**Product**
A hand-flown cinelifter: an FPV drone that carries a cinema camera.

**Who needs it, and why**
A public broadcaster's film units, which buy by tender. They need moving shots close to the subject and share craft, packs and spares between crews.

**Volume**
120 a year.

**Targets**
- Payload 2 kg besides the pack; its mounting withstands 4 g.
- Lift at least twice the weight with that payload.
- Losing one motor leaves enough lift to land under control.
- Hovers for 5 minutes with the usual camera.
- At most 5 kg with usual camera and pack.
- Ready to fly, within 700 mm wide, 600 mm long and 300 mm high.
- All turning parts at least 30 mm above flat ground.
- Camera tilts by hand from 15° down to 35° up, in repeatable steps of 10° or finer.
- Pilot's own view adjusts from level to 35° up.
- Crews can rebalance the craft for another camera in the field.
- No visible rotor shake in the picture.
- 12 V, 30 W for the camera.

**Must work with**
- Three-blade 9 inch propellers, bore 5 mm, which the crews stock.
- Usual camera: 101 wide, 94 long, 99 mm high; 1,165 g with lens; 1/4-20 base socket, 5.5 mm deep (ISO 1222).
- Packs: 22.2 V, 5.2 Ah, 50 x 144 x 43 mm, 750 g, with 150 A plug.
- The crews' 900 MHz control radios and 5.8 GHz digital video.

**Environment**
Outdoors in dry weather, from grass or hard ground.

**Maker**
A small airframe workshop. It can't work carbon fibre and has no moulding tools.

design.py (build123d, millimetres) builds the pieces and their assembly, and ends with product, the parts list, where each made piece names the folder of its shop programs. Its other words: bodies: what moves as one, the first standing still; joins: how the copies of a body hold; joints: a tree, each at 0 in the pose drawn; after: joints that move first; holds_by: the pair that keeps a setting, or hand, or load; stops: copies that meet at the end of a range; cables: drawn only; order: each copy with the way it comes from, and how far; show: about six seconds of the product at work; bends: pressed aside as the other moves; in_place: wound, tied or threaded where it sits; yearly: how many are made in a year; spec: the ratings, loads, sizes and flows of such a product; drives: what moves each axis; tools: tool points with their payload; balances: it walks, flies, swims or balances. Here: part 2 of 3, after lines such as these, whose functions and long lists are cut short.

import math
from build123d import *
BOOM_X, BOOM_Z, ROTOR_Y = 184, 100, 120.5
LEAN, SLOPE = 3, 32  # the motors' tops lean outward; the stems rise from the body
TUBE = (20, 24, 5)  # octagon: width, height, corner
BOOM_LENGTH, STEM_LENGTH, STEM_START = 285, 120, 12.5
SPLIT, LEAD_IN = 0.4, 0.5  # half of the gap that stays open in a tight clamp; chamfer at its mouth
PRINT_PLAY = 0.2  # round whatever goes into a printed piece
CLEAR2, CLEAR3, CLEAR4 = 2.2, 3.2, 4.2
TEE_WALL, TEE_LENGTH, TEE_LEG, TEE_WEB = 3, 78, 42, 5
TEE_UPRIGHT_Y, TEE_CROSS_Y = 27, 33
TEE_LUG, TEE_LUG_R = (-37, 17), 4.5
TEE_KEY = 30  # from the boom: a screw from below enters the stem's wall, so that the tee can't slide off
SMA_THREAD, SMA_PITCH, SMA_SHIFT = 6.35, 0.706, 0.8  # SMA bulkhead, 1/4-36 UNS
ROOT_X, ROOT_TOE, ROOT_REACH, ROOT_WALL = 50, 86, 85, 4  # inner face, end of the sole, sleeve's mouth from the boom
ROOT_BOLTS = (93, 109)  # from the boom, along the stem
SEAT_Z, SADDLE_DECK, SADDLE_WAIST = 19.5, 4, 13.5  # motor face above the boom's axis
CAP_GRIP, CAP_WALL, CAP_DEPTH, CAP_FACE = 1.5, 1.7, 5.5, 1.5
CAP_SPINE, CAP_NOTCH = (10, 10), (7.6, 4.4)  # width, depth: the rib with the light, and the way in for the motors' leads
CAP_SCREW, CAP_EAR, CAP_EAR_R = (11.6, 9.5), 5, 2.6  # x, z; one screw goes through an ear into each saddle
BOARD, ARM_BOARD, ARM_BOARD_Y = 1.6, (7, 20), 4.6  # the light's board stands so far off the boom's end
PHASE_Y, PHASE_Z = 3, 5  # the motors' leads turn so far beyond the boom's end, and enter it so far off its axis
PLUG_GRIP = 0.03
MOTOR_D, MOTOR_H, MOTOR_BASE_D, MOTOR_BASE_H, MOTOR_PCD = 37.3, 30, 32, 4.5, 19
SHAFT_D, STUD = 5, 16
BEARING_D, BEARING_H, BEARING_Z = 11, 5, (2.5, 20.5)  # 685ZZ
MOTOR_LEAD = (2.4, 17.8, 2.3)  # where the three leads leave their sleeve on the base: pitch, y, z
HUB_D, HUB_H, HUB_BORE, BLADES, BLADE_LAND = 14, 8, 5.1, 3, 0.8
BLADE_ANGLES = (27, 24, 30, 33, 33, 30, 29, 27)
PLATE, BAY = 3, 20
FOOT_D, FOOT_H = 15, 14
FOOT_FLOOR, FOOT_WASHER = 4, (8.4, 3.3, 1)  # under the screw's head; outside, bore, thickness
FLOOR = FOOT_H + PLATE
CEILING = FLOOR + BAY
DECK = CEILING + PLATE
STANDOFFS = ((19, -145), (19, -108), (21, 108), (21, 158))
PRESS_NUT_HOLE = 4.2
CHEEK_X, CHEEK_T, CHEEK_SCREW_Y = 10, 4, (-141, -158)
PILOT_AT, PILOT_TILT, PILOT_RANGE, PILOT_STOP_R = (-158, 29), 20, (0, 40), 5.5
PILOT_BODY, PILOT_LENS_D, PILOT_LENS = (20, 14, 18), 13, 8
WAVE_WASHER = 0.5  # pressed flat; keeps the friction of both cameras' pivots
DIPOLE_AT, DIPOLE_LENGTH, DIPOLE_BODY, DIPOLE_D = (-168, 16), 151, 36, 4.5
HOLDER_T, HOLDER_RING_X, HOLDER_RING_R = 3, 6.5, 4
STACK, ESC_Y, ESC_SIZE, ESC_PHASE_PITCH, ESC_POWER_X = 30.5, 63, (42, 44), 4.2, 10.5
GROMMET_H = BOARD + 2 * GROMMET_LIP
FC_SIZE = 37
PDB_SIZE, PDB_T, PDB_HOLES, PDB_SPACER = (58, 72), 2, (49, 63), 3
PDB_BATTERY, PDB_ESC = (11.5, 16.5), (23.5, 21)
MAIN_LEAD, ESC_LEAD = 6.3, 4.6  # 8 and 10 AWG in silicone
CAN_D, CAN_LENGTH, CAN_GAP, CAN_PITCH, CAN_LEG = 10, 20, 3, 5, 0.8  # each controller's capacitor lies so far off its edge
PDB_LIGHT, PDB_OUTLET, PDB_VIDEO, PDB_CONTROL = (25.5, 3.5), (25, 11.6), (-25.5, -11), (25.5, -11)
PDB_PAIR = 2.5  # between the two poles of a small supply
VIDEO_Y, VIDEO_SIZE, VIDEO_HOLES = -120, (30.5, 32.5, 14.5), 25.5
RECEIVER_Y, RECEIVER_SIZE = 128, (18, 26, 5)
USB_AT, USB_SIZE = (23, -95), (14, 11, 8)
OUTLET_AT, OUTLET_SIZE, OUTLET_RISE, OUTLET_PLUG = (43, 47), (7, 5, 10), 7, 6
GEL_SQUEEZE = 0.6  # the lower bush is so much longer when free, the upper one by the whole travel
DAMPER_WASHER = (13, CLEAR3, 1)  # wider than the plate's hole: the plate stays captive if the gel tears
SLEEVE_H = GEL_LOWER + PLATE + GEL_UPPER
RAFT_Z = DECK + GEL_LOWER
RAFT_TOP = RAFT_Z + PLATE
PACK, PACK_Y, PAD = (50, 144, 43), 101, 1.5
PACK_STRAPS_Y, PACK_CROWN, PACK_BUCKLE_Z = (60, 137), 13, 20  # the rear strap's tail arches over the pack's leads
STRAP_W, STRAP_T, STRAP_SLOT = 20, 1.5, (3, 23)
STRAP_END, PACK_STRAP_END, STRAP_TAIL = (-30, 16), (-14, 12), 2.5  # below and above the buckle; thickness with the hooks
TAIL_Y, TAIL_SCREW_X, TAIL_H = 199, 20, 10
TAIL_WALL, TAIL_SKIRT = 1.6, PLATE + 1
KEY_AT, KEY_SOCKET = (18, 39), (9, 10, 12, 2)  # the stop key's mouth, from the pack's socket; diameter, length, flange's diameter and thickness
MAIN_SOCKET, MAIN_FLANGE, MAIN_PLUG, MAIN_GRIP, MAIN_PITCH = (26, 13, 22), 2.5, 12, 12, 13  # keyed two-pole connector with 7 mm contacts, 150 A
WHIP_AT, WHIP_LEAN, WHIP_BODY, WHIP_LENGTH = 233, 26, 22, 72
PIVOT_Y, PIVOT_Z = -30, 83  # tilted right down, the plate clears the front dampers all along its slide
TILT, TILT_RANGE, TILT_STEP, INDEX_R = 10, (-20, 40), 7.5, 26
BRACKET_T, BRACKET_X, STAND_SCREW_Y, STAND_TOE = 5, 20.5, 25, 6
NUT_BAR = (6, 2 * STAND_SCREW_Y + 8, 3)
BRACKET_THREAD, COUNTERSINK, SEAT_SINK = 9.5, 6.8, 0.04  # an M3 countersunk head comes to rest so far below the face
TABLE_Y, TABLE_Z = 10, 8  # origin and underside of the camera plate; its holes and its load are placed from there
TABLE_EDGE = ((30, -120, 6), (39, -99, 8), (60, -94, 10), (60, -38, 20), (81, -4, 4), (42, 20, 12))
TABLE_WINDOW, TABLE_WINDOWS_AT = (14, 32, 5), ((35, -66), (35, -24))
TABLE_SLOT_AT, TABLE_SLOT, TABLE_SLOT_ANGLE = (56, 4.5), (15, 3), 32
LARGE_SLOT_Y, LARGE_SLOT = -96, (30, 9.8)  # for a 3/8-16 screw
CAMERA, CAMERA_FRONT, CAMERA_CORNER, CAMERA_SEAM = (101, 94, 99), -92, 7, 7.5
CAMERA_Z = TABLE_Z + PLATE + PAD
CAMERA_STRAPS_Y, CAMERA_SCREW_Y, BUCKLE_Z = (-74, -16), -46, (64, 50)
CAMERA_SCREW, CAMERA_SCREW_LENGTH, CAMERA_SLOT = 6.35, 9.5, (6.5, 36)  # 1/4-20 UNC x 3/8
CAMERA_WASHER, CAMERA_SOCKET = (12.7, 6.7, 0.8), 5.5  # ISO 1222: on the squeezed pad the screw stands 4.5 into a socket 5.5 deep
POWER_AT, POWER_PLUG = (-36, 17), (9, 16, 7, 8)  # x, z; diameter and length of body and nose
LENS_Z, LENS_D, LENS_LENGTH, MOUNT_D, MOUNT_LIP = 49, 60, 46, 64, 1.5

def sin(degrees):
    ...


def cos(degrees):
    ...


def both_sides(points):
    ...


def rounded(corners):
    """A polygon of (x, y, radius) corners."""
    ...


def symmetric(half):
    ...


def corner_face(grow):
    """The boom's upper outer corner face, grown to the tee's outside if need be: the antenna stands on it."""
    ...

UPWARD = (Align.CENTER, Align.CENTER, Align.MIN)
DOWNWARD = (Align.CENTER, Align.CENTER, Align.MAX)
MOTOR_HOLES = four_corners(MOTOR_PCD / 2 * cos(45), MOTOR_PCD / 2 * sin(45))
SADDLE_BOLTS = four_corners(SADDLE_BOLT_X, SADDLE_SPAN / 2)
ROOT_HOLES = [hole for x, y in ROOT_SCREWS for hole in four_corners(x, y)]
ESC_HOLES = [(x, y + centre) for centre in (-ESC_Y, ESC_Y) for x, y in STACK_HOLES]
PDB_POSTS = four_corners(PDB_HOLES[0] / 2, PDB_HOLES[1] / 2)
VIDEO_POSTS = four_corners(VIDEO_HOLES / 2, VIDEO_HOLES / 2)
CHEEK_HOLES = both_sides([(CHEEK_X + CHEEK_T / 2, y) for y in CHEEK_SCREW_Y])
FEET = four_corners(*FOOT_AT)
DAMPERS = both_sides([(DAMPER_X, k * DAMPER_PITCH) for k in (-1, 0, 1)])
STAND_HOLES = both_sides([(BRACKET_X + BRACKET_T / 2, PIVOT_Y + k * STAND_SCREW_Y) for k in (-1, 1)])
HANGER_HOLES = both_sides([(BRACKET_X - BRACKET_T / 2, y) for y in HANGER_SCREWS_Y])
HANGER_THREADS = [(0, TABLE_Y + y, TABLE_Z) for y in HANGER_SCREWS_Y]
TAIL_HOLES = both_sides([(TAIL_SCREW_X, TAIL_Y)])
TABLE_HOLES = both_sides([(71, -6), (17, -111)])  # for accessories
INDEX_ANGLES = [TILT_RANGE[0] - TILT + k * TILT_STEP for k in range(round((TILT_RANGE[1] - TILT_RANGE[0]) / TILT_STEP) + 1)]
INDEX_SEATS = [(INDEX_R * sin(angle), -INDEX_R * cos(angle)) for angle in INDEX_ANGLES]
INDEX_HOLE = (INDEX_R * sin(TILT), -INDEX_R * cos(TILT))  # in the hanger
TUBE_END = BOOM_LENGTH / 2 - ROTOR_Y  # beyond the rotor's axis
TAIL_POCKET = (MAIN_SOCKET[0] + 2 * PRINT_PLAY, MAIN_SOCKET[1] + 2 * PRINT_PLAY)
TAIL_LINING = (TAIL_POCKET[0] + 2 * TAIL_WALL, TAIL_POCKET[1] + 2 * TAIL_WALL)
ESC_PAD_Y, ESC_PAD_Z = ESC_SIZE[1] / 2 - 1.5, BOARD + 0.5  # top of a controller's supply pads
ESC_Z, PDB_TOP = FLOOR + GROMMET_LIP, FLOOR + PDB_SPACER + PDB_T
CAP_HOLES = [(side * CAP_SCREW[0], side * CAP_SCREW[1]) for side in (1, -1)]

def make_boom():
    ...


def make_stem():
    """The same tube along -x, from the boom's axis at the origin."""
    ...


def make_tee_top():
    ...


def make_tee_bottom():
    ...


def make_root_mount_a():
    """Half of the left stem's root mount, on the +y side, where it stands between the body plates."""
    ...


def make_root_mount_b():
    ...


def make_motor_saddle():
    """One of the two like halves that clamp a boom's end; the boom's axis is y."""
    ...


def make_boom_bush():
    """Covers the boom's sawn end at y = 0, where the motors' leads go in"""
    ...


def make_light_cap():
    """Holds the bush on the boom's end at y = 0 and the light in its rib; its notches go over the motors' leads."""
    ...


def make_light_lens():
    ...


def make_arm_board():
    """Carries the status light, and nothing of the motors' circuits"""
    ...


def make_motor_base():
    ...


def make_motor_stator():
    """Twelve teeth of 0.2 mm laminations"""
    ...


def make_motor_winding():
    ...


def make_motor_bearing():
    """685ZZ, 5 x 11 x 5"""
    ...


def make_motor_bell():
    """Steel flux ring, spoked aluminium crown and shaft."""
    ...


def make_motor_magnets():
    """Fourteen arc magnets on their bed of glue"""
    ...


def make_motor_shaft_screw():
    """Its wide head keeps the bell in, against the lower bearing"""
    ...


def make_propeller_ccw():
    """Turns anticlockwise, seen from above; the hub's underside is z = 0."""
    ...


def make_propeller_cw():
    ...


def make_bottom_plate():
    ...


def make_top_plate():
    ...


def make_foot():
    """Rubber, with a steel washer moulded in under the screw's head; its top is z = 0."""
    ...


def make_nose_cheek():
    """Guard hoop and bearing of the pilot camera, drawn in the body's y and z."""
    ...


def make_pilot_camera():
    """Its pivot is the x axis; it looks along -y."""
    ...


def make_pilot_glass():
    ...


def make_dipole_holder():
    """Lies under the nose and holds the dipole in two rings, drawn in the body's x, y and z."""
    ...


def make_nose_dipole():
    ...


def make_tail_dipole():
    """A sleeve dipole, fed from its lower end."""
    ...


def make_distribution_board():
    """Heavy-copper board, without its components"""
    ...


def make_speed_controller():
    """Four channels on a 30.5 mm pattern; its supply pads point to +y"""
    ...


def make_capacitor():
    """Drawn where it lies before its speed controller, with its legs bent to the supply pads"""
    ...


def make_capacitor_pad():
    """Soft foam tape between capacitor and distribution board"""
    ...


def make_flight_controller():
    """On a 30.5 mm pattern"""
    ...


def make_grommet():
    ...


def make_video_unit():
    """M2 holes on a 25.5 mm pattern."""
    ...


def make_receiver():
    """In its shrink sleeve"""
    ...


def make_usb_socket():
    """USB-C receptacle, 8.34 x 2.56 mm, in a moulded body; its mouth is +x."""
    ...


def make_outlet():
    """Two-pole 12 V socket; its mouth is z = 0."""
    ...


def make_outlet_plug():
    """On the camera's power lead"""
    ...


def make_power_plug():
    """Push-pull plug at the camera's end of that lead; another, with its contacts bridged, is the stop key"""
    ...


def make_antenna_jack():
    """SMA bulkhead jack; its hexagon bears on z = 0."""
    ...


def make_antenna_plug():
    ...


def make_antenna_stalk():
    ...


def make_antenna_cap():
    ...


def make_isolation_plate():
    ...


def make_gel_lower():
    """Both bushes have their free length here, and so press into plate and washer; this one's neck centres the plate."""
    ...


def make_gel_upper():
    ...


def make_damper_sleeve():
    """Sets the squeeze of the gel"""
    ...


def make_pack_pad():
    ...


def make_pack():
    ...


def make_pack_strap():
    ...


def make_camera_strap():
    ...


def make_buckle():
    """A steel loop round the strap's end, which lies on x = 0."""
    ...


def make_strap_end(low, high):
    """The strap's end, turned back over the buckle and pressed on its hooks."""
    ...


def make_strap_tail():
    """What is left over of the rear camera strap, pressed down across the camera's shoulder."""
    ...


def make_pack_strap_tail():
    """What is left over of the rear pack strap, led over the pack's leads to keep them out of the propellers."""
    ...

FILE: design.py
def make_tail_holder():
    """Holds the pack's socket, the stop key's and the tail dipole; it stands on z = 0 with the pack's socket at the origin."""
    reach = WHIP_AT - TAIL_Y
    with BuildPart() as holder:
        with BuildSketch():
            RectangleRounded(2 * TAIL_SCREW_X + 9, TAIL_LINING[1] + 2, 5)
            with Locations((0, reach / 2 + 3)):
                SlotOverall(reach + 10, 9, rotation=90)
        extrude(amount=TAIL_H)
        with BuildSketch():
            RectangleRounded(*TAIL_LINING, 2 + TAIL_WALL)
        extrude(amount=-TAIL_SKIRT)
        with BuildSketch():
            RectangleRounded(*TAIL_POCKET, 2)
        extrude(amount=TAIL_H, both=True, mode=Mode.SUBTRACT)
        chamfer(holder.faces().sort_by(Axis.Z)[-1].inner_wires()[0].edges(), LEAD_IN)
        with Locations((0, KEY_AT[1] - KEY_SOCKET[1] / 2, 0)):
            Box(KEY_AT[0], KEY_SOCKET[1], TAIL_H, align=(Align.MIN, Align.CENTER, Align.MIN))  # arm to the stop key
        with Locations(Location((*KEY_AT, TAIL_H / 2), (-90, 0, 0))):
            Cylinder(KEY_SOCKET[0] / 2 + PRINT_PLAY + 2, KEY_SOCKET[1], align=DOWNWARD)
            Cylinder(KEY_SOCKET[0] / 2 + PRINT_PLAY, 3 * KEY_SOCKET[1], mode=Mode.SUBTRACT)
        with Locations(Location((0, reach, TAIL_H / 2), (-WHIP_LEAN, 0, 0))):
            Hole(DIPOLE_D / 2 + PRINT_PLAY)
        with Locations(*both_sides([(TAIL_SCREW_X, 0)])):
            Hole(3.4 / 2)
    return holder.part


def make_pack_socket():
    """Mouth up; its flange is screwed down on the holder, and its sheath covers the solder cups down to z = 0."""
    with BuildPart() as socket:
        with BuildSketch():
            RectangleRounded(*MAIN_SOCKET[:2], 2)
        extrude(amount=MAIN_SOCKET[2])
        with BuildSketch(Plane.XY.offset(TAIL_H)):
            RectangleRounded(2 * TAIL_SCREW_X + 8, MAIN_SOCKET[1] + 3, 4)
            with Locations(*both_sides([(TAIL_SCREW_X, 0)])):
                Circle(CLEAR3 / 2, mode=Mode.SUBTRACT)
        extrude(amount=MAIN_FLANGE)
        with BuildSketch(Plane.XY.offset(MAIN_SOCKET[2])):
            Trapezoid(MAIN_SOCKET[0] - 3, MAIN_SOCKET[1] - 3, 80)  # keyed
        extrude(amount=-MAIN_GRIP, mode=Mode.SUBTRACT)
    return socket.part


def make_key_socket():
    """Its mouth is z = 0; its flange bears on the holder's front, against the pull on the key."""
    diameter, length, flange_d, flange = KEY_SOCKET
    with BuildPart() as socket:
        Cylinder(diameter / 2, length, align=DOWNWARD)
        with Locations((0, 0, -length)):
            Cylinder(flange_d / 2, flange, align=DOWNWARD)
        Cylinder(POWER_PLUG[2] / 2, POWER_PLUG[3], align=DOWNWARD, mode=Mode.SUBTRACT)
    return socket.part


def make_pack_plug():
    with BuildPart() as plug:
        with BuildSketch(Plane.XY.offset(MAIN_SOCKET[2])):
            RectangleRounded(*MAIN_SOCKET[:2], 2)
        extrude(amount=MAIN_PLUG)
        chamfer(plug.edges().group_by(Axis.Z)[-1], 1)
        with BuildSketch(Plane.XY.offset(MAIN_SOCKET[2])):
            Trapezoid(MAIN_SOCKET[0] - 3 + PLUG_GRIP, MAIN_SOCKET[1] - 3 + PLUG_GRIP, 80)
        extrude(amount=-MAIN_GRIP)
        with Locations((0, 0, MAIN_SOCKET[2] + 5)), GridLocations(0, MAIN_SOCKET[1], 1, 2), Locations((0, 0, -2), (0, 0, 0), (0, 0, 2)):
            Box(MAIN_SOCKET[0] - 7, 1, 1, mode=Mode.SUBTRACT)  # grip
    return plug.part


# ---- Tilt mount
def make_tilt_stand():
    """Fixed cheek: the lock screw runs in its slot, and its conical head draws itself into one of nine seats. Its toes are screwed down from above."""
    sole, half, heel = RAFT_TOP - PIVOT_Z, STAND_SCREW_Y + 5, STAND_SCREW_Y - 4.5
    with BuildPart() as stand:
        with BuildSketch(Plane.YZ):
            add(symmetric([(half, sole, 0), (half, sole + STAND_TOE, 1), (heel, sole + STAND_TOE, 1.6), (heel, sole + 20, 6), (3.4, 5.5, 5)]))
            add(symmetric([(10.5, -17, 2), (2, -6.5, 2)]), mode=Mode.SUBTRACT)
            Circle(CLEAR4 / 2, mode=Mode.SUBTRACT)
            with BuildLine(mode=Mode.PRIVATE) as swing:
                CenterArc((0, 0), INDEX_R, INDEX_ANGLES[0] - 90, INDEX_ANGLES[-1] - INDEX_ANGLES[0])
            SlotArc(swing.wire(), CLEAR3, mode=Mode.SUBTRACT)
        extrude(amount=BRACKET_T)
        with Locations(Plane.YZ.offset(BRACKET_T)), Locations(*INDEX_SEATS):
            Cone(0, COUNTERSINK / 2, COUNTERSINK / 2, align=DOWNWARD, mode=Mode.SUBTRACT)
        with Locations(*[(BRACKET_T / 2, k * STAND_SCREW_Y, sole) for k in (-1, 1)]):
            Cylinder(CLEAR3 / 2, STAND_TOE, align=UPWARD, mode=Mode.SUBTRACT)
    return stand.part


def make_nut_bar():
    """Takes both screws of a tilt stand under the isolation plate's slots, and slides with it"""
    with BuildPart() as bar:
        Box(*NUT_BAR, align=DOWNWARD)
        with GridLocations(0, 2 * STAND_SCREW_Y, 1, 2):
            Hole(3 / 2)
    return bar.part


def make_tilt_hanger():
    """Moving cheek, under the camera plate."""
    front, rear = HANGER_THREADS[0][1] - 6, HANGER_THREADS[-1][1] + 6
    index_y, index_z = INDEX_HOLE
    with BuildPart() as hanger:
        with BuildSketch(Plane.YZ):
            add(rounded([(front, TABLE_Z, 0), (front, -4, 3), (-26, -8, 12), (index_y - 3, index_z - 4, 4), (index_y + 4.2, index_z - 4, 4), (rear, -4, 8), (rear, TABLE_Z, 0)]))
            add(rounded([(-16, -8.5, 2), (index_y - 1, index_z + 5, 2), (8.5, -8.5, 2)]), mode=Mode.SUBTRACT)
            with Locations((TABLE_Y + CAMERA_STRAPS_Y[1], TABLE_Z)):
                RectangleRounded(STRAP_SLOT[1], 2 * STRAP_T + 1, 1.6, mode=Mode.SUBTRACT)  # the rear strap passes here
            Circle(4 / 2, mode=Mode.SUBTRACT)
            with Locations(INDEX_HOLE):
                Circle(3 / 2, mode=Mode.SUBTRACT)
        extrude(amount=BRACKET_T / 2, both=True)
        with Locations(*HANGER_THREADS):
            Hole(3 / 2, BRACKET_THREAD)
    return hanger.part


def make_camera_plate():
    with BuildPart() as plate:
        extrude(symmetric(TABLE_EDGE), amount=PLATE)
        with BuildSketch():
            with Locations((0, CAMERA_SCREW_Y)):
                SlotOverall(CAMERA_SLOT[1], CAMERA_SLOT[0], rotation=90)
            with Locations((0, LARGE_SLOT_Y)):
                SlotOverall(*LARGE_SLOT, rotation=90)
            with Locations(*both_sides([(CAMERA[0] / 2 + STRAP_SLOT[0] / 2 - 0.2, y) for y in CAMERA_STRAPS_Y])):
                RectangleRounded(*STRAP_SLOT, 1.2)
            with Locations(*both_sides(TABLE_WINDOWS_AT)):
                RectangleRounded(*TABLE_WINDOW)
            for side, place in zip((1, -1), both_sides([TABLE_SLOT_AT])):
                with Locations(place):
                    SlotOverall(*TABLE_SLOT, rotation=-side * TABLE_SLOT_ANGLE)
        extrude(amount=PLATE, mode=Mode.SUBTRACT)
        with Locations(*TABLE_HOLES):
            Hole(CLEAR3 / 2)
        with Locations(*[(x, y, PLATE) for x, y in HANGER_HOLES]):
            CounterSinkHole(CLEAR3 / 2, COUNTERSINK / 2, counter_sink_angle=90)
    return plate.part


def make_camera_pad():
    with BuildPart() as pad:
        with BuildSketch():
            with Locations((0, CAMERA_FRONT + CAMERA[1] / 2)):
                RectangleRounded(CAMERA[0] - 11, CAMERA[1] - 4, 4)
            with Locations((0, CAMERA_SCREW_Y)):
                SlotOverall(CAMERA_SLOT[1] + 2, CAMERA_SLOT[0] + 2, rotation=90, mode=Mode.SUBTRACT)
        extrude(amount=PAD)
    return pad.part


# ---- Cinema camera, bought: the middle of its front lower edge is the origin
def make_cinema_camera():
    width, length, height = CAMERA
    face = Plane.XZ.offset(-3)
    with BuildPart() as camera:
        with BuildSketch(face):
            with Locations((0, height / 2)):
                RectangleRounded(width, height, CAMERA_CORNER)
        extrude(amount=3 - length)
        chamfer(camera.edges().group_by(Axis.Y)[0] + camera.edges().group_by(Axis.Y)[-1], 3)
        with BuildSketch(face):  # brow and chin, each with a row of teeth
            with Locations((0, 5.5), (0, height - 5.5)):
                RectangleRounded(width - 8, 9, 1.5)
            for z, turn in ((11.5, 0), (height - 11.5, 180)):
                with Locations((0, z)), GridLocations(10, 0, 6, 1):
                    Trapezoid(7.5, 4, 58, rotation=turn)
        extrude(amount=3)
        chamfer(camera.edges().group_by(Axis.Y)[0], 0.6)
        with Locations(Plane.XZ), Locations(*both_sides([(20, height - 3.5)])):
            Hole(2.4 / 2, 1.5)  # sunk screws in the brow
        with BuildSketch(Plane.XZ.offset(-CAMERA_SEAM)):
            with Locations((0, height / 2)):
                RectangleRounded(width + 1, height + 1, CAMERA_CORNER)
                RectangleRounded(width - 1, height - 1, CAMERA_CORNER - 0.5, mode=Mode.SUBTRACT)
        extrude(amount=0.6, mode=Mode.SUBTRACT)  # seam of the front cover
        with BuildSketch(face):
            with Locations((MOUNT_D / 2 + 5, LENS_Z)):
                SlotOverall(16, 9, rotation=90)
        extrude(amount=-0.8, mode=Mode.SUBTRACT)
        with BuildSketch(face.offset(-0.8)):
            with Locations((MOUNT_D / 2 + 5, LENS_Z)):
                SlotOverall(14, 7, rotation=90)  # lens release, in its well
        extrude(amount=2.8)
        with BuildSketch(face):
            with Locations((0, LENS_Z)), PolarLocations(45, 4, 45):
                Rectangle(16, 0.8)  # creases toward the corners
        extrude(amount=-0.5, mode=Mode.SUBTRACT)
        with Locations(Location((0, 3, LENS_Z), (90, 0, 0))):  # seat of the mount, and the room before the sensor
            Cylinder(MOUNT_D / 2 - 1.5, MOUNT_LIP, align=DOWNWARD, mode=Mode.SUBTRACT)
            with Locations((0, 0, -MOUNT_LIP)):
                Cylinder(MOUNT_D / 2, 10, align=DOWNWARD, mode=Mode.SUBTRACT)
        for side in (1, -1):
            flank = Plane.YZ.offset(side * width / 2)
            with BuildSketch(flank):
                with Locations((47, 48)):
                    RectangleRounded(32, 52, 2)  # air grille
                with Locations((47, 13)):
                    RectangleRounded(34, 13, 2)  # panel of the keys
                with Locations((41, 81)):
                    RectangleRounded(18, 9, 1)
            extrude(amount=1, both=True, mode=Mode.SUBTRACT)
            with Locations(flank), Locations((47, 48)), GridLocations(5.6, 5.4, 5, 9):
                Box(3.2, 3.2, 6, rotation=(0, 0, 45), mode=Mode.SUBTRACT)
            with BuildSketch(flank):
                with Locations((47, 13)), GridLocations(11, 0, 3, 1):
                    Circle(3.5)
            extrude(amount=-side * 1.5)
        with Locations((0, 48, height)):
            Box(62, 62, 1, mode=Mode.SUBTRACT)  # screen
        with Locations(*[(side * 22, length, 58) for side in (1, -1)]):
            Box(38, 6, 62, mode=Mode.SUBTRACT)  # battery bays
        with Locations(Location((POWER_AT[0], length, POWER_AT[1]), (-90, 0, 0))):
            Hole(POWER_PLUG[2] / 2, POWER_PLUG[3])  # power socket
        with Locations((0, CAMERA_SCREW_Y - CAMERA_FRONT)):
            Cylinder(CAMERA_SCREW / 2, CAMERA_SOCKET, align=UPWARD, mode=Mode.SUBTRACT)
    return camera.part


def make_lens_mount():
    """RF mount, 54 mm throat; it bears on the camera's face at z = 0."""
    with BuildPart() as mount:
        Cylinder(MOUNT_D / 2, 4, align=UPWARD)
        chamfer(mount.edges().group_by(Axis.Z)[-1], 0.8)
        Cylinder(MOUNT_D / 2 - 1.5, MOUNT_LIP, align=DOWNWARD)
        with Locations((0, 0, -MOUNT_LIP)):
            Cylinder(MOUNT_D / 2, MOUNT_LIP, align=DOWNWARD)
        Hole(54 / 2)
    return mount.part


def make_lens():
    r, lugs = LENS_D / 2, -4 - 2 * MOUNT_LIP
    with BuildPart() as lens:
        with BuildSketch(Plane.XZ):
            Polygon((0, lugs - 1.5), (26.9, lugs - 1.5), (26.9, 0), (r - 0.5, 0), (r, 0.5), (r, 9), (r - 1, 9.5), (r - 1, 11), (r, 11.5), (r, 26), (r - 1, 26.5), (r - 1, 28), (r - 0.3, 28.5), (r - 0.3, 36), (r, 36.5),
                    (r, LENS_LENGTH - 0.6), (r - 0.6, LENS_LENGTH), (r - 2, LENS_LENGTH), (r - 2, LENS_LENGTH - 3), (12.5, LENS_LENGTH - 3), (9, LENS_LENGTH - 7), (10, LENS_LENGTH - 7.5),
                    (10, LENS_LENGTH - 9), (0, LENS_LENGTH - 9), align=None)
        revolve(axis=Axis.Z)
        with Locations((0, 0, lugs)), PolarLocations(26.9, 3):
            Box(3, 14, 1.5, align=DOWNWARD)  # bayonet lugs
        with BuildSketch(Plane.XY.offset(13)):
            with PolarLocations(r, 48):
                Rectangle(1.2, 1.6)  # grip of the focus ring
        extrude(amount=11, mode=Mode.SUBTRACT)
    return lens.part


def make_lens_glass():
    with BuildPart() as glass:
        with BuildSketch(Plane.XZ):
            with BuildLine():
                Polyline((0, 3.5), (0, -2), (10, -2), (10, -0.5), (9, 0))
                RadiusArc((9, 0), (0, 3.5), -13.4)
            make_face()
        revolve(axis=Axis.Z)
    return glass.part


# ---- Standard parts
SCREW_HEADS = {2: (3.8, 1.5), 3: (5.5, 2.5), 4: (7, 3), CAMERA_SCREW: (9.5, 4.8)}  # diameter, key


def make_cap_screw(d, length):
    head, key = SCREW_HEADS[d]
    with BuildPart() as screw:
        Cylinder(head / 2, d, align=UPWARD)
        chamfer(screw.edges().group_by(Axis.Z)[-1], d / 12)
        Cylinder(d / 2, length, align=DOWNWARD)
        chamfer(screw.edges().group_by(Axis.Z)[0], d * 0.12)
        with BuildSketch(Plane.XY.offset(d)):
            RegularPolygon(key / 2, 6, major_radius=False)
        extrude(amount=-0.55 * d, mode=Mode.SUBTRACT)
    return screw.part


def make_button_screw(length):
    """M3."""
    with BuildPart() as screw:
        with BuildSketch(Plane.XZ):
            with BuildLine():
                Polyline((1.3, 1.65), (0, 1.65), (0, -length), (1.15, -length), (1.5, 0.35 - length), (1.5, 0), (2.85, 0), (2.85, 0.25))
                RadiusArc((2.85, 0.25), (1.3, 1.65), -3.2)
            make_face()
        revolve(axis=Axis.Z)
        with BuildSketch(Plane.XY.offset(1.65)):
            RegularPolygon(1, 6, major_radius=False)
        extrude(amount=-1.1, mode=Mode.SUBTRACT)
    return screw.part


def make_countersunk_screw(length):
    """M3."""
    with BuildPart() as screw:
        with BuildSketch(Plane.XZ):
            Polygon((0, -length), (1.2, -length), (1.5, 0.3 - length), (1.5, -1.86), (3.36, 0), (0, 0), align=None)
        revolve(axis=Axis.Z)
        with BuildSketch():
            RegularPolygon(1, 6, major_radius=False)
        extrude(amount=-1.3, mode=Mode.SUBTRACT)
    return screw.part


def make_lock_nut():
    """M3."""
    with BuildPart() as nut:
        with BuildSketch():
            RegularPolygon(5.5 / 2, 6, major_radius=False)
        extrude(amount=2.4)
        Cylinder(2.6, 4, align=UPWARD)
        chamfer(nut.edges().group_by(Axis.Z)[-1], 0.4)
        Hole(3 / 2)
    return nut.part


def make_propeller_nut():
    """M5, with flange and nylon ring."""
    with BuildPart() as nut:
        with BuildSketch():
            RegularPolygon(8 / 2, 6, major_radius=False)
        extrude(amount=5)
        Cylinder(11.8 / 2, 1.1, align=UPWARD)
        Cylinder(3.8, 7, align=UPWARD)
        fillet(nut.edges().group_by(Axis.Z)[-1], 0.8)
        Hole(SHAFT_D / 2)
    return nut.part


def make_press_nut():
    """M3 broaching nut for laminates; its screw draws it toward the plate."""
    with BuildPart() as nut:
        Cylinder(5.56 / 2, 1.5, align=UPWARD)
        Cylinder(PRESS_NUT_HOLE / 2, 1.5, align=DOWNWARD)  # to the root of its knurl, whose teeth stand 4.68 across and cut into the plate
        Hole(3 / 2)
    return nut.part


def make_ring(outside, bore, height):
    """Standoffs, spacers and washers."""
    with BuildPart() as ring:
        Cylinder(outside / 2, height, align=UPWARD)
        Hole(bore / 2)
    return ring.part


# ---- Places. A side is the left one, or the left one turned half round; each pod's +y points to its boom's end.
FLIP = Rot(0, 180, 0)
SIDES = [Rot(0, 0, turn) for turn in (0, 180)]
BOOMS = [side * Location((BOOM_X, 0, BOOM_Z), (0, LEAN, 0)) for side in SIDES]
STEMS = [side * Location((BOOM_X, 0, BOOM_Z), (0, -SLOPE, 0)) for side in SIDES]
POD_TURNS = (0, 180, 180, 360)
PODS = [boom * Rot(0, 0, turn) * Pos(0, ROTOR_Y, 0) for boom in BOOMS for turn in (0, 180)]
SADDLES = [pod * Rot(0, turn, 0) for pod in PODS for turn in (0, 180)]
MOTORS = [saddle * Pos(0, 0, SEAT_Z) for saddle in SADDLES]
ROTORS = [f"{corner} {level} rotor" for corner in ("left rear", "left front", "right front", "right rear") for level in ("upper", "lower")]
SENSES = (1, -1, -1, 1, 1, -1, -1, 1)  # 1: anticlockwise from above
HUB_Z = (SEAT_Z + MOTOR_H, -SEAT_Z - MOTOR_H - HUB_H)
PROPELLERS = [PODS[k // 2] * Location((0, 0, HUB_Z[k % 2]), (0, 0, BLADE_ANGLES[k] - POD_TURNS[k // 2])) for k in range(8)]
BOOM_ENDS = [pod * Pos(0, TUBE_END, 0) for pod in PODS]
JACKS = [boom * corner_face(TEE_WALL) for boom in BOOMS]
ANTENNAS = [jack * Pos(0, 0, 3) for jack in JACKS]
TEE_HALF = (TUBE[0] / 2 + TEE_WALL, TUBE[1] / 2 + TEE_WALL)
TEE_UPRIGHTS = [boom * Pos(0, k * TEE_UPRIGHT_Y, TEE_HALF[1]) for boom in BOOMS for k in (-1, 1)]
TEE_CROSSES = [boom * Location((-TEE_HALF[0], k * TEE_CROSS_Y, 0), (0, -90, 0)) for boom in BOOMS for k in (-1, 1)]
TEE_LUGS = [stem * Pos(TEE_LUG[0], k * TEE_LUG[1], TEE_WEB) for stem in STEMS for k in (-1, 1)]
ROOT_WIDTH = TUBE[0] + 2 * ROOT_WALL
ROOT_CROSSES = [stem * Location((-along, -k * ROOT_WIDTH / 2, 0), (k * 90, 0, 0)) for stem, k in zip(STEMS, (1, -1)) for along in ROOT_BOLTS]
POD_BOLTS = [pod * Pos(x, y, SEAT_Z) for pod in PODS for x, y in SADDLE_BOLTS]
PILOT = Location((0, *PILOT_AT), (-PILOT_TILT, 0, 0))
HINGE = Location((0, PIVOT_Y, PIVOT_Z), (-TILT, 0, 0))
TABLE = HINGE * Pos(0, TABLE_Y, 0)
CINEMA = TABLE * Pos(0, CAMERA_FRONT, CAMERA_Z)
LENS_AXIS = CINEMA * Location((0, 3, LENS_Z), (90, 0, 0))
BUCKLES = [TABLE * Pos(CAMERA[0] / 2 + STRAP_T, y, CAMERA_Z + z) for y, z in zip(CAMERA_STRAPS_Y, BUCKLE_Z)]
BUCKLES += [Location((-PACK[0] / 2 - STRAP_T, y, RAFT_TOP + PACK_BUCKLE_Z), (0, 0, 180)) for y in PACK_STRAPS_Y]
WHIP = Location((0, WHIP_AT, RAFT_TOP + TAIL_H / 2), (-WHIP_LEAN, 0, 0))
KEY = Location((KEY_AT[0], TAIL_Y + KEY_AT[1], RAFT_TOP + TAIL_H / 2), (-90, 0, 0))
POWER = CINEMA * Location((POWER_AT[0], CAMERA[1], POWER_AT[1]), (-90, 0, 0))
OUTLETS = [Pos(x, y, DECK + OUTLET_RISE) * side for (x, y), side in zip(both_sides([OUTLET_AT]), SIDES)]
ESCS = [Location((0, -ESC_Y, ESC_Z)), Location((0, ESC_Y, ESC_Z), (0, 0, 180))]
FC_Z = ESC_Z + GROMMET_H


def above(points, z):
    return [Pos(x, y, z) for x, y in points]


def below(points, z):
    return [Pos(x, y, z) * FLIP for x, y in points]


def outward(place, x):
    """On both sides of a place, facing away from it."""
    return [place * Location((side * x, 0, 0), (0, side * 90, 0)) for side in (1, -1)]


def copies(piece, places):
    return [place * piece for place in places]


def nuts_of(bolts, grip):
    return [bolt * Pos(0, 0, -grip) * FLIP for bolt in bolts]


PILOT_SCREWS = [place for y in (0, PILOT_STOP_R) for place in outward(PILOT * Pos(0, y, 0), CHEEK_X + CHEEK_T)]
PIVOTS = outward(HINGE, BRACKET_X + BRACKET_T)
CAMERA_SEAT = TABLE * Pos(0, CAMERA_SCREW_Y, TABLE_Z) * FLIP

if __name__ == "__main__":
    lock_nut, grommet = make_lock_nut(), make_grommet()
    assembly = Compound(children=[
        Pos(0, 0, FOOT_H) * make_bottom_plate(),  # Bottom plate-1
        Pos(0, 0, CEILING) * make_top_plate(),  # Top plate-1
        *copies(make_ring(6, 3, BAY), above(both_sides(STANDOFFS), FLOOR)),  # Standoff
        *copies(make_button_screw(10), below(both_sides(STANDOFFS) + ROOT_HOLES, FOOT_H)),  # Bottom plate screw
        *copies(make_button_screw(10), above(both_sides(STANDOFFS) + ROOT_HOLES, DECK)),  # Top plate screw
        *copies(make_foot(), above(FEET, FOOT_H)),  # Foot
        *copies(make_ring(*FOOT_WASHER), above(FEET, FOOT_H - FOOT_FLOOR)),  # Foot washer
        *copies(make_button_screw(10), below(FEET, FOOT_H - FOOT_FLOOR)),  # Foot screw
        *copies(make_press_nut(), above(FEET, FLOOR) + below(DAMPERS, CEILING)),  # Press nut
        *copies(make_root_mount_a(), SIDES),  # Root mount A
        *copies(make_root_mount_b(), SIDES),  # Root mount B
        *copies(make_stem(), STEMS),  # Stem
        *copies(make_boom(), BOOMS),  # Boom
        *copies(make_tee_top(), STEMS),  # Tee top
        *copies(make_tee_bottom(), STEMS),  # Tee bottom
        *copies(make_cap_screw(3, 35), ROOT_CROSSES),  # Root bolt
        *copies(lock_nut, nuts_of(ROOT_CROSSES, ROOT_WIDTH)),  # Root nut
        *copies(make_cap_screw(3, 35), TEE_UPRIGHTS),  # Tee bolt
        *copies(make_cap_screw(3, 32), TEE_CROSSES),  # Tee cross bolt
        *copies(lock_nut, nuts_of(TEE_UPRIGHTS, 2 * TEE_HALF[1]) + nuts_of(TEE_CROSSES, 2 * TEE_HALF[0])),  # Tee nut
        *copies(make_cap_screw(3, 10), TEE_LUGS),  # Tee lug screw
        *copies(make_button_screw(5), [stem * Pos(-TEE_KEY, 0, -TEE_HALF[1]) * FLIP for stem in STEMS]),  # Tee key screw
        *copies(make_motor_saddle(), SADDLES),  # Motor saddle
        *copies(make_cap_screw(3, 45), POD_BOLTS),  # Saddle bolt
        *copies(lock_nut, nuts_of(POD_BOLTS, 2 * SEAT_Z)),  # Saddle nut
        *copies(make_cap_screw(3, 8), [motor * hole for motor in MOTORS for hole in below(MOTOR_HOLES, -SADDLE_DECK)]),  # Motor screw
        *copies(make_motor_base(), MOTORS),  # Motor base
        *copies(make_motor_stator(), MOTORS),  # Motor stator
        *copies(make_motor_winding(), MOTORS),  # Motor winding
        *copies(make_motor_bearing(), [motor * Pos(0, 0, z) for motor in MOTORS for z in BEARING_Z]),  # Motor bearing
        *copies(make_motor_bell(), MOTORS),  # Motor bell
        *copies(make_motor_magnets(), MOTORS),  # Motor magnets
        *copies(make_motor_shaft_screw(), MOTORS),  # Motor shaft screw
        *copies(make_propeller_ccw(), [place for place, sense in zip(PROPELLERS, SENSES) if sense > 0]),  # Propeller CCW
        *copies(make_propeller_cw(), [place for place, sense in zip(PROPELLERS, SENSES) if sense < 0]),  # Propeller CW
        *copies(make_propeller_nut(), [motor * Pos(0, 0, MOTOR_H + HUB_H) for motor in MOTORS]),  # Propeller nut
        *copies(make_boom_bush(), BOOM_ENDS),  # Boom bush
        *copies(make_light_cap(), BOOM_ENDS),  # Light cap
        *copies(make_arm_board(), [end * Location((0, ARM_BOARD_Y, 0), (-90, 0, 0)) for end in BOOM_ENDS]),  # Arm board
        *copies(make_cap_screw(2, 8), [end * Location((x, CAP_EAR - CAP_GRIP, z), (-90, 0, 0)) for end in BOOM_ENDS for x, z in CAP_HOLES]),  # Light cap screw
        *copies(make_light_lens(), [end * Location((0, CAP_SPINE[1] - CAP_FACE, 0), (-90, 0, 0)) for end in BOOM_ENDS]),  # Light lens
        *copies(make_antenna_jack(), JACKS),  # Antenna jack
        *copies(make_antenna_plug(), ANTENNAS),  # Antenna plug
        *copies(make_antenna_stalk(), ANTENNAS),  # Antenna stalk
        *copies(make_antenna_cap(), ANTENNAS),  # Antenna cap
        *copies(make_nose_cheek(), above(both_sides([(CHEEK_X + CHEEK_T / 2, 0)]), 0)),  # Nose cheek
        *copies(make_cap_screw(2, 8), below(CHEEK_HOLES[:2], FOOT_H) + above(CHEEK_HOLES[:2], DECK)),  # Cheek screw
        *copies(make_cap_screw(2, 10), below(CHEEK_HOLES[2:], FOOT_H - HOLDER_T)),  # Holder screw
        PILOT * make_pilot_camera(),  # Pilot camera-1
        PILOT * Location((0, 1.5 - PILOT_BODY[1] / 2 - PILOT_LENS, 0), (90, 0, 0)) * make_pilot_glass(),  # Pilot camera glass-1
        *copies(make_ring(5, CLEAR2, WAVE_WASHER), PILOT_SCREWS),  # Pilot camera washer
        *copies(make_cap_screw(2, 8), [place * Pos(0, 0, WAVE_WASHER) for place in PILOT_SCREWS]),  # Pilot camera screw
        Pos(0, 0, 0) * make_dipole_holder(),  # Dipole holder-1
        Location((0, *DIPOLE_AT), (0, 90, 0)) * make_nose_dipole(),  # Nose dipole-1
        Pos(0, 0, FLOOR + PDB_SPACER) * make_distribution_board(),  # Distribution board-1
        *copies(make_ring(6, CLEAR3, PDB_SPACER), above(PDB_POSTS, FLOOR)),  # Board spacer
        *copies(make_button_screw(14), below(PDB_POSTS, FOOT_H)),  # Board screw
        *copies(make_speed_controller(), ESCS),  # Speed controller
        *copies(grommet, above(ESC_HOLES, FLOOR)),  # Speed controller grommet
        *copies(make_capacitor(), ESCS),  # Capacitor
        *copies(make_capacitor_pad(), [esc * Pos(0, ESC_SIZE[1] / 2 + CAN_GAP + CAN_LENGTH / 2 + 1, PDB_TOP - ESC_Z) for esc in ESCS]),  # Capacitor pad
        Pos(0, -ESC_Y, FC_Z) * make_flight_controller(),  # Flight controller-1
        *copies(grommet, above(ESC_HOLES[:4], FLOOR + GROMMET_H)),  # Flight controller grommet
        *copies(make_button_screw(20), below(ESC_HOLES[:4], FOOT_H)),  # Front stack screw
        *copies(make_button_screw(14), below(ESC_HOLES[4:], FOOT_H)),  # Rear stack screw
        *copies(lock_nut, above(PDB_POSTS, PDB_TOP) + above(ESC_HOLES[:4], FLOOR + 2 * GROMMET_H) + above(ESC_HOLES[4:], FLOOR + GROMMET_H)),  # Board nut
        Pos(0, VIDEO_Y, FLOOR) * make_video_unit(),  # Video unit-1
        *copies(make_cap_screw(2, 6), [Pos(0, VIDEO_Y, 0) * place for place in below(VIDEO_POSTS, FOOT_H)]),  # Video unit screw
        Pos(0, RECEIVER_Y, FLOOR) * make_receiver(),  # Receiver-1
        Pos(*USB_AT, FLOOR) * make_usb_socket(),  # USB socket-1
        *copies(make_outlet(), OUTLETS),  # Camera outlet
        OUTLETS[1] * make_outlet_plug(),  # Outlet plug-1
        POWER * make_power_plug(),  # Power plug-1
        Pos(0, 0, RAFT_Z) * make_isolation_plate(),  # Isolation plate-1
        *copies(make_gel_lower(), above(DAMPERS, DECK)),  # Lower gel bush
        *copies(make_gel_upper(), above(DAMPERS, RAFT_TOP - GEL_SQUEEZE)),  # Upper gel bush
        *copies(make_damper_sleeve(), above(DAMPERS, DECK)),  # Damper sleeve
        *copies(make_ring(*DAMPER_WASHER), above(DAMPERS, DECK + SLEEVE_H)),  # Damper washer
        *copies(make_cap_screw(3, 25), above(DAMPERS, DECK + SLEEVE_H + DAMPER_WASHER[2])),  # Damper screw
        Pos(0, PACK_Y, RAFT_TOP) * make_pack_pad(),  # Pack pad-1
        Pos(0, PACK_Y, RAFT_TOP + PAD) * make_pack(),  # Pack-1
        *copies(make_pack_strap(), [Pos(0, y, RAFT_Z) for y in PACK_STRAPS_Y]),  # Pack strap
        Pos(0, TAIL_Y, RAFT_TOP) * make_tail_holder(),  # Tail holder-1
        *copies(make_button_screw(20), above(TAIL_HOLES, RAFT_TOP + TAIL_H + MAIN_FLANGE)),  # Tail screw
        *copies(lock_nut, below(TAIL_HOLES, RAFT_Z)),  # Tail nut
        Pos(0, TAIL_Y, RAFT_TOP) * make_pack_socket(),  # Pack socket-1
        Pos(0, TAIL_Y, RAFT_TOP) * make_pack_plug(),  # Pack plug-1
        WHIP * make_tail_dipole(),  # Tail dipole-1
        KEY * make_key_socket(),  # Key socket-1
        KEY * make_power_plug(),  # Stop key-1
        *copies(make_tilt_stand(), [Pos(0, PIVOT_Y, PIVOT_Z) * side * Pos(BRACKET_X, 0, 0) for side in SIDES]),  # Tilt stand
        *copies(make_cap_screw(3, 12), above(STAND_HOLES, RAFT_TOP + STAND_TOE)),  # Stand screw
        *copies(make_nut_bar(), [Pos(x, PIVOT_Y, RAFT_Z) for x, _ in STAND_HOLES[:2]]),  # Nut bar
        *copies(make_tilt_hanger(), [HINGE * Pos(x, 0, 0) for x, _ in HANGER_HOLES[:2]]),  # Tilt hanger
        *copies(make_ring(9, 4.3, WAVE_WASHER), PIVOTS),  # Pivot washer
        *copies(make_cap_screw(4, 10), [place * Pos(0, 0, WAVE_WASHER) for place in PIVOTS]),  # Pivot screw
        *copies(make_countersunk_screw(10), outward(HINGE * Pos(0, *INDEX_HOLE), BRACKET_X + BRACKET_T - SEAT_SINK)),  # Lock screw
        TABLE * Pos(0, 0, TABLE_Z) * make_camera_plate(),  # Camera plate-1
        *copies(make_countersunk_screw(10), [TABLE * place for place in above(HANGER_HOLES, TABLE_Z + PLATE)]),  # Hanger screw
        TABLE * Pos(0, 0, TABLE_Z + PLATE) * make_camera_pad(),  # Camera pad-1
        CINEMA * make_cinema_camera(),  # Cinema camera-1
        LENS_AXIS * make_lens_mount(),  # Lens mount-1
        LENS_AXIS * Pos(0, 0, 4) * make_lens(),  # Lens-1
        LENS_AXIS * Pos(0, 0, LENS_LENGTH - 3) * make_lens_glass(),  # Lens glass-1
        CAMERA_SEAT * make_ring(*CAMERA_WASHER),  # Camera washer-1
        CAMERA_SEAT * Pos(0, 0, CAMERA_WASHER[2]) * make_cap_screw(CAMERA_SCREW, CAMERA_SCREW_LENGTH),  # Camera screw-1
        *copies(make_camera_strap(), [TABLE * Pos(0, y, TABLE_Z) for y in CAMERA_STRAPS_Y]),  # Camera strap
        *copies(make_buckle(), BUCKLES),  # Strap buckle
        *copies(make_strap_end(*STRAP_END), BUCKLES[:2]),  # Strap end
        *copies(make_strap_end(*PACK_STRAP_END), BUCKLES[2:]),  # Pack strap end

        Pos(0, PACK_STRAPS_Y[1], RAFT_Z) * make_pack_strap_tail(),  # Pack strap tail-1
        TABLE * Pos(0, CAMERA_STRAPS_Y[1], TABLE_Z) * make_strap_tail(),  # Strap tail-1
    ])


# ---- Wiring
BEND = 3.3  # radius of every bend, in diameters


def at(place, x=0, y=0, z=0):
    return (place * Pos(x, y, z)).position


def lead(d, finish, corners, bodies=("frame",)):
    """A cable that runs straight from corner to corner and bends round each; bodies: what each corner is fast to, the last for the rest."""
    corners = [Vector(corner) for corner in corners]
    ways = [(b - a).normalized() for a, b in zip(corners, corners[1:])]
    stations = [(0, corners[0], ways[0])]
    for k, (before, after) in enumerate(zip(ways, ways[1:]), 1):
        cut = max(BEND * d * math.tan(math.radians(before.get_angle(after)) / 2), d / 2)
        stations += [(k, corners[k] - before * cut, before), (k, corners[k] + after * cut, after)]
    stations.append((len(ways), corners[-1], ways[-1]))
    kept = [s for s, following in zip(stations, stations[1:]) if (following[1] - s[1]).dot(s[2]) > d / 2] + stations[-1:]
    return {"d": d, "finish": finish, "through": [[bodies[min(k, len(bodies) - 1)], [round(v, 2) for v in point], [round(v, 3) for v in way]] for k, point, way in kept]}


def twin(d, corners, apart, bodies=("frame",)):
    """A red and a black lead, side by side; apart: from black to red at each corner, the last for the rest."""
    return [lead(d, finish, [Vector(corner) + Vector(apart[min(k, len(apart) - 1)]) * side / 2 for k, corner in enumerate(corners)], bodies) for side, finish in POLES_OF]


def down_the_stem(side, y, layer, level, turn_x):
    """From the tee down to the body, in one lane of the stem; then level to turn_x."""
    along = (BOOM_Z + layer * cos(SLOPE) - level) / sin(SLOPE)
    return [at(STEMS[side], -along, y, layer), at(SIDES[side], turn_x, y, level)]


def phase_wire(side, end, level, k):
    """One of a motor's own leads, uncut from its base to its speed controller. end: 1 or -1 along the boom; level: 1 the upper motor, -1 the lower; k: 0 to 2."""
    boom, y, layer = BOOMS[side], end * (6.5 - 2.6 * k), 3.2 * level
    lane_x, lane_z = ((-5.8, 3.2), (-3.2, 3.2), (-3.2, 5.8))[k] if level > 0 else ((3.2, -5.8), (3.2, -3.2), (5.8, -3.2))[k]  # clear of the tee's bolts
    toward = -level * (1, -1)[side]  # the front controller drives the upper motors, the rear one the lower
    rank = k if end == toward else 5 - k
    run_x, run_z, pad_y = 43 - 2.4 * rank, 22.5 + 2.5 * level, toward * (ESC_Y + (2.5 - rank) * ESC_PHASE_PITCH)
    pad_z = ESC_Z + BOARD + 1.6
    x, turn_y, base_z = (k - 1) * MOTOR_LEAD[0], end * (BOOM_LENGTH / 2 + PHASE_Y), level * (SEAT_Z + MOTOR_LEAD[2])
    return lead(2.2, "black rubber", [
        at(boom, x, end * (ROTOR_Y + MOTOR_LEAD[1]), base_z), at(boom, x, turn_y, base_z), at(boom, x, turn_y, level * PHASE_Z), at(boom, x, end * 120, level * PHASE_Z),
        at(boom, x, end * 85, lane_z), at(boom, lane_x, end * 50, lane_z), at(boom, lane_x, end * 22, lane_z),
        at(STEMS[side], 2.6 * (k - 1), y, layer), *down_the_stem(side, y, layer, run_z, run_x), at(SIDES[side], run_x, pad_y, pad_z), at(SIDES[side], ESC_SIZE[0] / 2 - 2.5, pad_y, pad_z)])


def light_lead(side, end):
    boom, y = BOOMS[side], end * PDB_LIGHT[1]
    return lead(1.8, "grey rubber", [
        at(boom, 0, end * (BOOM_LENGTH / 2 + ARM_BOARD_Y), 0), at(boom, 0, end * 120, 0), at(boom, 4.5, end * 100, 0), at(boom, 3.5, end * 50, 8), at(boom, 3.5, end * 22, 8), at(STEMS[side], 4, y, 6.3),
        *down_the_stem(side, y, 6.3, 28.2, 47), *[at(SIDES[side], x, y, z) for x, z in ((37, 34), (PDB_LIGHT[0], 34), (PDB_LIGHT[0], PDB_TOP))]])


def antenna_lead(side):
    x = (1, -1)[side]
    return lead(1.4, "brown plastic", [at(JACKS[side], z=-TEE_WALL - 3), at(JACKS[side], z=-TEE_WALL - 8), at(STEMS[side], -12, 0, 6.3), *down_the_stem(side, 0, 6.3, 28.2, 47),
                                       (x * 38, 0, 28.6), (x * 31, -20, 31), (x * 26, -88, 31), (x * 11, -96, 28), (x * 11, VIDEO_Y + VIDEO_SIZE[1] / 2, 28)])


def outlet_leads(side, outlet):
    """Plugged into the distribution board; their loop lets the deck rise 140 mm, so that a hand gets to the plug."""
    (x, y), (plug_x, plug_y) = OUTLET_AT, PDB_OUTLET
    loop = [(x + 2, 22, 31), (x - 8, 22, 31), (x - 8, 77, 31), (plug_x, 77, 31)]
    return twin(1.4, [at(outlet, z=-OUTLET_SIZE[2]), *[(side * u, v, z) for u, v, z in ((x, y, 31), *loop, (plug_x, plug_y, 34.5), (plug_x, plug_y, PDB_TOP))]],
                [(0, side * v, side * z) for v, z in ((2, 0), (2, -1.6), *[(0, -1.6)] * len(loop), (PDB_PAIR, -1.6), (PDB_PAIR, 0))])


def pack_lead(x, finish):
    top, front = RAFT_TOP + PAD + PACK[2], PACK_Y - PACK[1] / 2
    level = top + PACK_CROWN - 5
    return lead(MAIN_LEAD, finish, [(x, front + 4, top), (x, front + 16, level), (x, 152, level), (x, TAIL_Y, level + 14), (x, TAIL_Y, RAFT_TOP + MAIN_SOCKET[2] + MAIN_PLUG)], ["raft"])


def main_lead(side, finish):
    x, (land_x, land_y) = side * MAIN_PITCH / 2, PDB_BATTERY
    return lead(MAIN_LEAD, finish, [(x, TAIL_Y, RAFT_TOP), (x, TAIL_Y, 26), (x, 165, 27), (x, 116, 27), (side * land_x, 88, 31.5), (side * land_x, land_y + 11, 31.5),
                                    (side * land_x, land_y, PDB_TOP + MAIN_LEAD / 2 - 0.5)], ["raft", "raft", "frame"])


def key_lead(side, corners):
    """From the stop key's socket down behind the isolation plate, then forward into the body."""
    apart, x, back = 0.7 * side, 12.9 + 0.7 * side, KEY_SOCKET[1] + KEY_SOCKET[3]
    return lead(1, "red rubber", [at(KEY, apart, 0, -back), at(KEY, apart, 0, -back - 4), at(KEY, x - KEY_AT[0], 0, -back - 10), (x, 216, 34), (x, 170, 34), *corners],
                ["raft", "raft", "raft", "raft", "frame"])


def controller_lead(side, end, finish):
    """Bent aside between pad and land, so that the controller stays free on its grommets."""
    x, z = side * ESC_POWER_X, PDB_TOP + ESC_LEAD / 2
    return lead(ESC_LEAD, finish, [(x, end * (ESC_Y - ESC_PAD_Y), ESC_Z + ESC_PAD_Z + ESC_LEAD / 2), (x, end * (PDB_ESC[1] + 9), z + 1), (side * PDB_ESC[0], end * PDB_ESC[1], z)])


POLES_OF = ((1, "red rubber"), (-1, "black rubber"))
FC_PORT_Z, ESC_PORT_Z, USB_Z = FC_Z + BOARD + 1.5, ESC_Z + BOARD + 1.5, FLOOR + USB_SIZE[2] / 2
FC_FRONT, FC_REAR, ESC_END = -ESC_Y - FC_SIZE / 2, -ESC_Y + FC_SIZE / 2, ESC_Y + ESC_SIZE[1] / 2
VIDEO_REAR, RECEIVER_FRONT = VIDEO_Y + VIDEO_SIZE[1] / 2, RECEIVER_Y - RECEIVER_SIZE[1] / 2


# ---- The product
def named(piece, *numbers):
    return [f"{piece}-{number}" for number in numbers]


def span(piece, count, index=0):
    """The index-th run of count copies."""
    return named(piece, *range(index * count + 1, (index + 1) * count + 1))


def way(place, x, y, z):
    return [round(v, 4) for v in at(place, x, y, z) - at(place)]


def put(names, direction=(0, 0, 1), travel=40):
    return {"put": names, "from": list(direction), "travel": travel}


def thread(d, pitch, start, end, male=False):
    return {"male": male, "d": d, "pitch": pitch, "from": list(start), "to": list(end)}


def made(folder, material, finish, threads=()):
    return {"folder": folder, "material": material, "finish": finish, **({"threads": list(threads)} if threads else {})}


def bought(name, material, finish, grams, threads=(), **more):
    return {"bought": name, "material": material, "finish": finish, "grams": grams, **({"threads": list(threads)} if threads else {}), **more}


def standard(name):
    return {"bought": name, "finish": "blackened steel"}


CARBON = ("phenolic laminate", "#232426 plastic")
ALLOY = ("aluminium 7075-T6", "black anodised")
PRINTED = ("PETG", "black plastic")
MOTOR = "brushless outrunner motor 3115, 1050 KV, 6S, 60 A, shaft 5, with 450 mm leads"
PROPELLER = "three-blade propeller 9 x 4.5, bore 5, balanced"
FOOT = "cylindrical rubber foot 15 x 14 with steel washer, for an M3 screw"
ANTENNA = "5.8 GHz circular polarised antenna with SMA plug"
CINE_CAMERA = "6K cinema camera with 9 mm lens, RF mount"  # sold apart; the lens comes off by its bayonet
PILOT_CAMERA, STRAP = "digital pilot camera, 20 mm", "hook and loop strap 20 mm with steel buckle"
ESC, FC = "four-channel speed controller 60 A, 2 to 6 cells, 32 bit", "flight controller with gyroscope, barometer and 5 V 2 A regulator"
LIPO, GEL = "lithium polymer pack 6S 22.2 V 5200 mAh 120C with 8 AWG leads and 150 A plug", "silicone gel bush mount M3"
STATOR_PIECES, ROTOR_PIECES = ("Motor base", "Motor stator", "Motor winding"), ("Motor bell", "Motor magnets", "Motor shaft screw")
PROPELLER_NAMES = [f"Propeller {'CCW' if sense > 0 else 'CW'}-{SENSES[:k + 1].count(sense)}" for k, sense in enumerate(SENSES)]
UP, DOWN, RIGHT, LEFT = (0, 0, 1), (0, 0, -1), (-1, 0, 0), (1, 0, 0)
UNLOCKED, UNSCREWED = 3 * 360, 11 * 360  # three turns lift a lock screw's head out of its seat, eleven take the screw out


def motor_steps(k):
    up = way(MOTORS[k], *UP)
    return {"group": f"drive {k + 1}", "steps": [
        {"put": named("Motor saddle", k + 1)},
        put([f"{piece}-{k + 1}" for piece in STATOR_PIECES + ROTOR_PIECES] + span("Motor bearing", 2, k), up),
        put(span("Motor screw", 4, k), way(MOTORS[k], *DOWN))]}


def light_steps(k):
    return {"group": f"light cap {k + 1}", "steps": [
        {"put": named("Light cap", k + 1)}, put(named("Light lens", k + 1), way(PODS[k], 0, 1, 0), 15), put(named("Arm board", k + 1), way(PODS[k], 0, -1, 0), 15)]}


def pod_steps(k):
    up, down, out = way(PODS[k], *UP), way(PODS[k], *DOWN), way(PODS[k], 0, 1, 0)
    return [put(named("Boom bush", k + 1), out, 15), put([f"@drive {2 * k + 1}"], up), put([f"@drive {2 * k + 2}"], down), put(span("Saddle bolt", 4, k), up, 80), put(span("Saddle nut", 4, k), down, 50),
            put([f"@light cap {k + 1}"], out), put(span("Light cap screw", 2, k), out)]


def boom_steps(k):
    return {"group": f"boom {k + 1}", "steps": [{"put": named("Boom", k + 1)}, *pod_steps(2 * k), *pod_steps(2 * k + 1)]}


def arm_steps(k):
    n, stem, boom = k + 1, STEMS[k], BOOMS[k]
    return {"group": f"arm {n}", "steps": [
        {"put": named("Tee bottom", n)}, put([f"@boom {n}"], way(stem, *UP), 100), put(named("Stem", n), way(stem, *UP)), put(named("Tee top", n), way(stem, *UP)),
        put(named("Tee key screw", n), way(stem, *DOWN)), put(span("Tee lug screw", 2, k), way(stem, *UP)), put(span("Tee bolt", 2, k), way(boom, *UP)), put(span("Tee nut", 2, k), way(boom, *DOWN)),
        put(span("Tee cross bolt", 2, k), way(boom, *RIGHT)), put(span("Tee nut", 2, k + 2), way(boom, *LEFT)), put(named("Antenna jack", n), way(JACKS[k], *UP), 20),
        put(named("Root mount A", n), way(stem, 0, 1, 0)), put(named("Root mount B", n), way(stem, 0, -1, 0)), put(span("Root bolt", 2, k), (0, -1, 0), 60), put(span("Root nut", 2, k), (0, 1, 0))]}


def strap_steps(band, end, n):
    """The band goes round its load, and its end back through the buckle; band, end and tail are one length of webbing"""
    return [{"put": [band], "in_place": "threaded"}, put(named("Strap buckle", n), way(BUCKLES[n - 1], *LEFT), 30), {"put": [end], "in_place": "threaded"}]


def rotor(k):
    return {"name": ROTORS[k], "type": "hinge", "on": "frame", "moves": ROTORS[k], "at": list(at(MOTORS[k])), "axis": way(PODS[k // 2], *UP)}


def lock(name, side):
    return {"name": name, "type": "screw", "on": "camera mount", "moves": name, "at": list(at(HINGE, 0, *INDEX_HOLE)), "axis": [side, 0, 0], "pitch": 0.5, "range": [0, UNSCREWED], "comes_out": True}


def spin(turns):
    return {name: 360 * turns * sense for name, sense in zip(ROTORS, SENSES)}


TABLE_UP, TABLE_DOWN = way(TABLE, *UP), way(TABLE, *DOWN)

product = {
    "name": "Coaxial X8 cinelifter, 9 inch",
    "yearly": 120,
    "balances": True,
    "pieces": {
        "Bottom plate": made("bottom_plate", *CARBON),
        "Top plate": made("top_plate", *CARBON),
        "Isolation plate": made("isolation_plate", *CARBON),
        "Camera plate": made("camera_plate", *CARBON),
        "Boom": made("boom", *CARBON),
        "Stem": made("stem", *CARBON),
        "Root mount A": made("root_mount_a", *ALLOY),
        "Root mount B": made("root_mount_b", *ALLOY),
        "Tee top": made("tee_top", *ALLOY),
        "Tee bottom": made("tee_bottom", *ALLOY),
        "Motor saddle": made("motor_saddle", *ALLOY),
        "Nose cheek": made("nose_cheek", *ALLOY),
        "Tilt stand": made("tilt_stand", *ALLOY),
        "Tilt hanger": made("tilt_hanger", *ALLOY),
        "Damper sleeve": made("damper_sleeve", "aluminium 6061-T6", "aluminium"),
        "Nut bar": made("nut_bar", "stainless steel 304", "steel"),
        "Boom bush": made("boom_bush", *PRINTED),
        "Light cap": made("light_cap", *PRINTED),
        "Dipole holder": made("dipole_holder", *PRINTED),
        "Tail holder": made("tail_holder", *PRINTED),
        "Light lens": made("light_lens", "acrylic", "white plastic"),
        "Camera pad": made("camera_pad", "rubber", "black rubber"),
        "Pack pad": made("pack_pad", "rubber", "black rubber"),
        "Distribution board": made("distribution_board", "FR4", "black plastic"),
        "Arm board": made("arm_board", "FR4", "black plastic"),
        "Motor base": bought(MOTOR, "aluminium 7075", "black anodised", 10.5, [thread(3, 0.5, (x, y, 0), (x, y, MOTOR_BASE_H)) for x, y in MOTOR_HOLES]),
        "Motor stator": bought(MOTOR, "silicon steel", "dark grey paint", 36),
        "Motor winding": bought(MOTOR, "copper", "copper", 22),
        "Motor bearing": bought(MOTOR, "bearing steel", "steel", 1.9),
        "Motor bell": bought(MOTOR, "aluminium and steel", "black anodised", 23, [thread(SHAFT_D, 0.8, (0, 0, MOTOR_H + 6), (0, 0, MOTOR_H + STUD), male=True)]),
        "Motor magnets": bought(MOTOR, "neodymium", "nickel", 16),
        "Motor shaft screw": bought(MOTOR, "steel", "steel", 0.7),
        # The nylon ring locks the nut in either sense of turning
        "Propeller nut": bought("flanged nylon-insert nut M5, DIN 6926", "steel", "blackened steel", 2, [thread(SHAFT_D, 0.8, (0, 0, 0), (0, 0, 5))]),
        "Propeller CCW": bought(f"{PROPELLER}, anticlockwise", "PA6-GF30", "#2a2a2c plastic", 11.3),
        "Propeller CW": bought(f"{PROPELLER}, clockwise", "PA6-GF30", "#2a2a2c plastic", 11.3),
        "Foot": bought(FOOT, "rubber", "black rubber", 2.4),
        "Foot washer": bought(FOOT, "steel", "zinc steel", 0.37),
        "Capacitor": bought("polymer capacitor 1000 uF 35 V, 6 A ripple, 10 x 20", "aluminium", "black plastic", 2.6),
        "Capacitor pad": bought("double-sided foam pad 8 x 16 x 1", "foam", "black rubber", 0.03),
        "Speed controller": bought(ESC, "FR4", "#1c1f26 plastic", 20),
        "Speed controller grommet": bought(ESC, "silicone", "blue rubber", 0.2),
        "Flight controller": bought(FC, "FR4", "#1f3f9a plastic", 9),
        "Flight controller grommet": bought(FC, "silicone", "blue rubber", 0.2),
        "Video unit": bought("digital video transmitter 9 V 6 W", "aluminium", "aluminium", 28, [thread(2, 0.4, (x, y, 0), (x, y, 5)) for x, y in VIDEO_POSTS]),
        "Pilot camera": bought(PILOT_CAMERA, "aluminium", "aluminium", 8, [thread(2, 0.4, (side * PILOT_BODY[0] / 2, y, 0), (side * 5.5, y, 0)) for side in (1, -1) for y in (0, PILOT_STOP_R)]),
        "Pilot camera glass": bought(PILOT_CAMERA, "glass", "#15181f plastic", 0.2),
        "Receiver": bought("diversity control receiver 5 V", "FR4", "black plastic", 4),
        "Nose dipole": bought("T dipole 900 MHz with coaxial lead", "PVC", "black plastic", 3.5),
        "Tail dipole": bought("sleeve dipole 900 MHz with coaxial lead", "PVC", "black plastic", 3),
        "USB socket": bought("USB-C extension socket", "PVC", "dark grey plastic", 3),
        "Camera outlet": bought("two-pole 12 V socket, 3 A, with leads and JST XH plug", "PA6", "red plastic", 0.6),
        "Outlet plug": bought("two-pole 12 V plug, 3 A", "PA6", "red plastic", 0.5),
        "Power plug": bought("two-pole push-pull plug, size 0B", "brass", "nickel", 8),
        "Antenna jack": bought("SMA bulkhead jack with coaxial lead", "brass", "gold", 3.5, [thread(SMA_THREAD, SMA_PITCH, (0, 0, 0), (0, 0, 0.2 - TEE_WALL), male=True), thread(SMA_THREAD, SMA_PITCH, (0, 0, 2), (0, 0, 9), male=True)]),
        "Antenna plug": bought(ANTENNA, "brass", "gold", 2.7, [thread(SMA_THREAD, SMA_PITCH, (0, 0, 0), (0, 0, 6))]),
        "Antenna stalk": bought(ANTENNA, "PVC", "black plastic", 2.5),
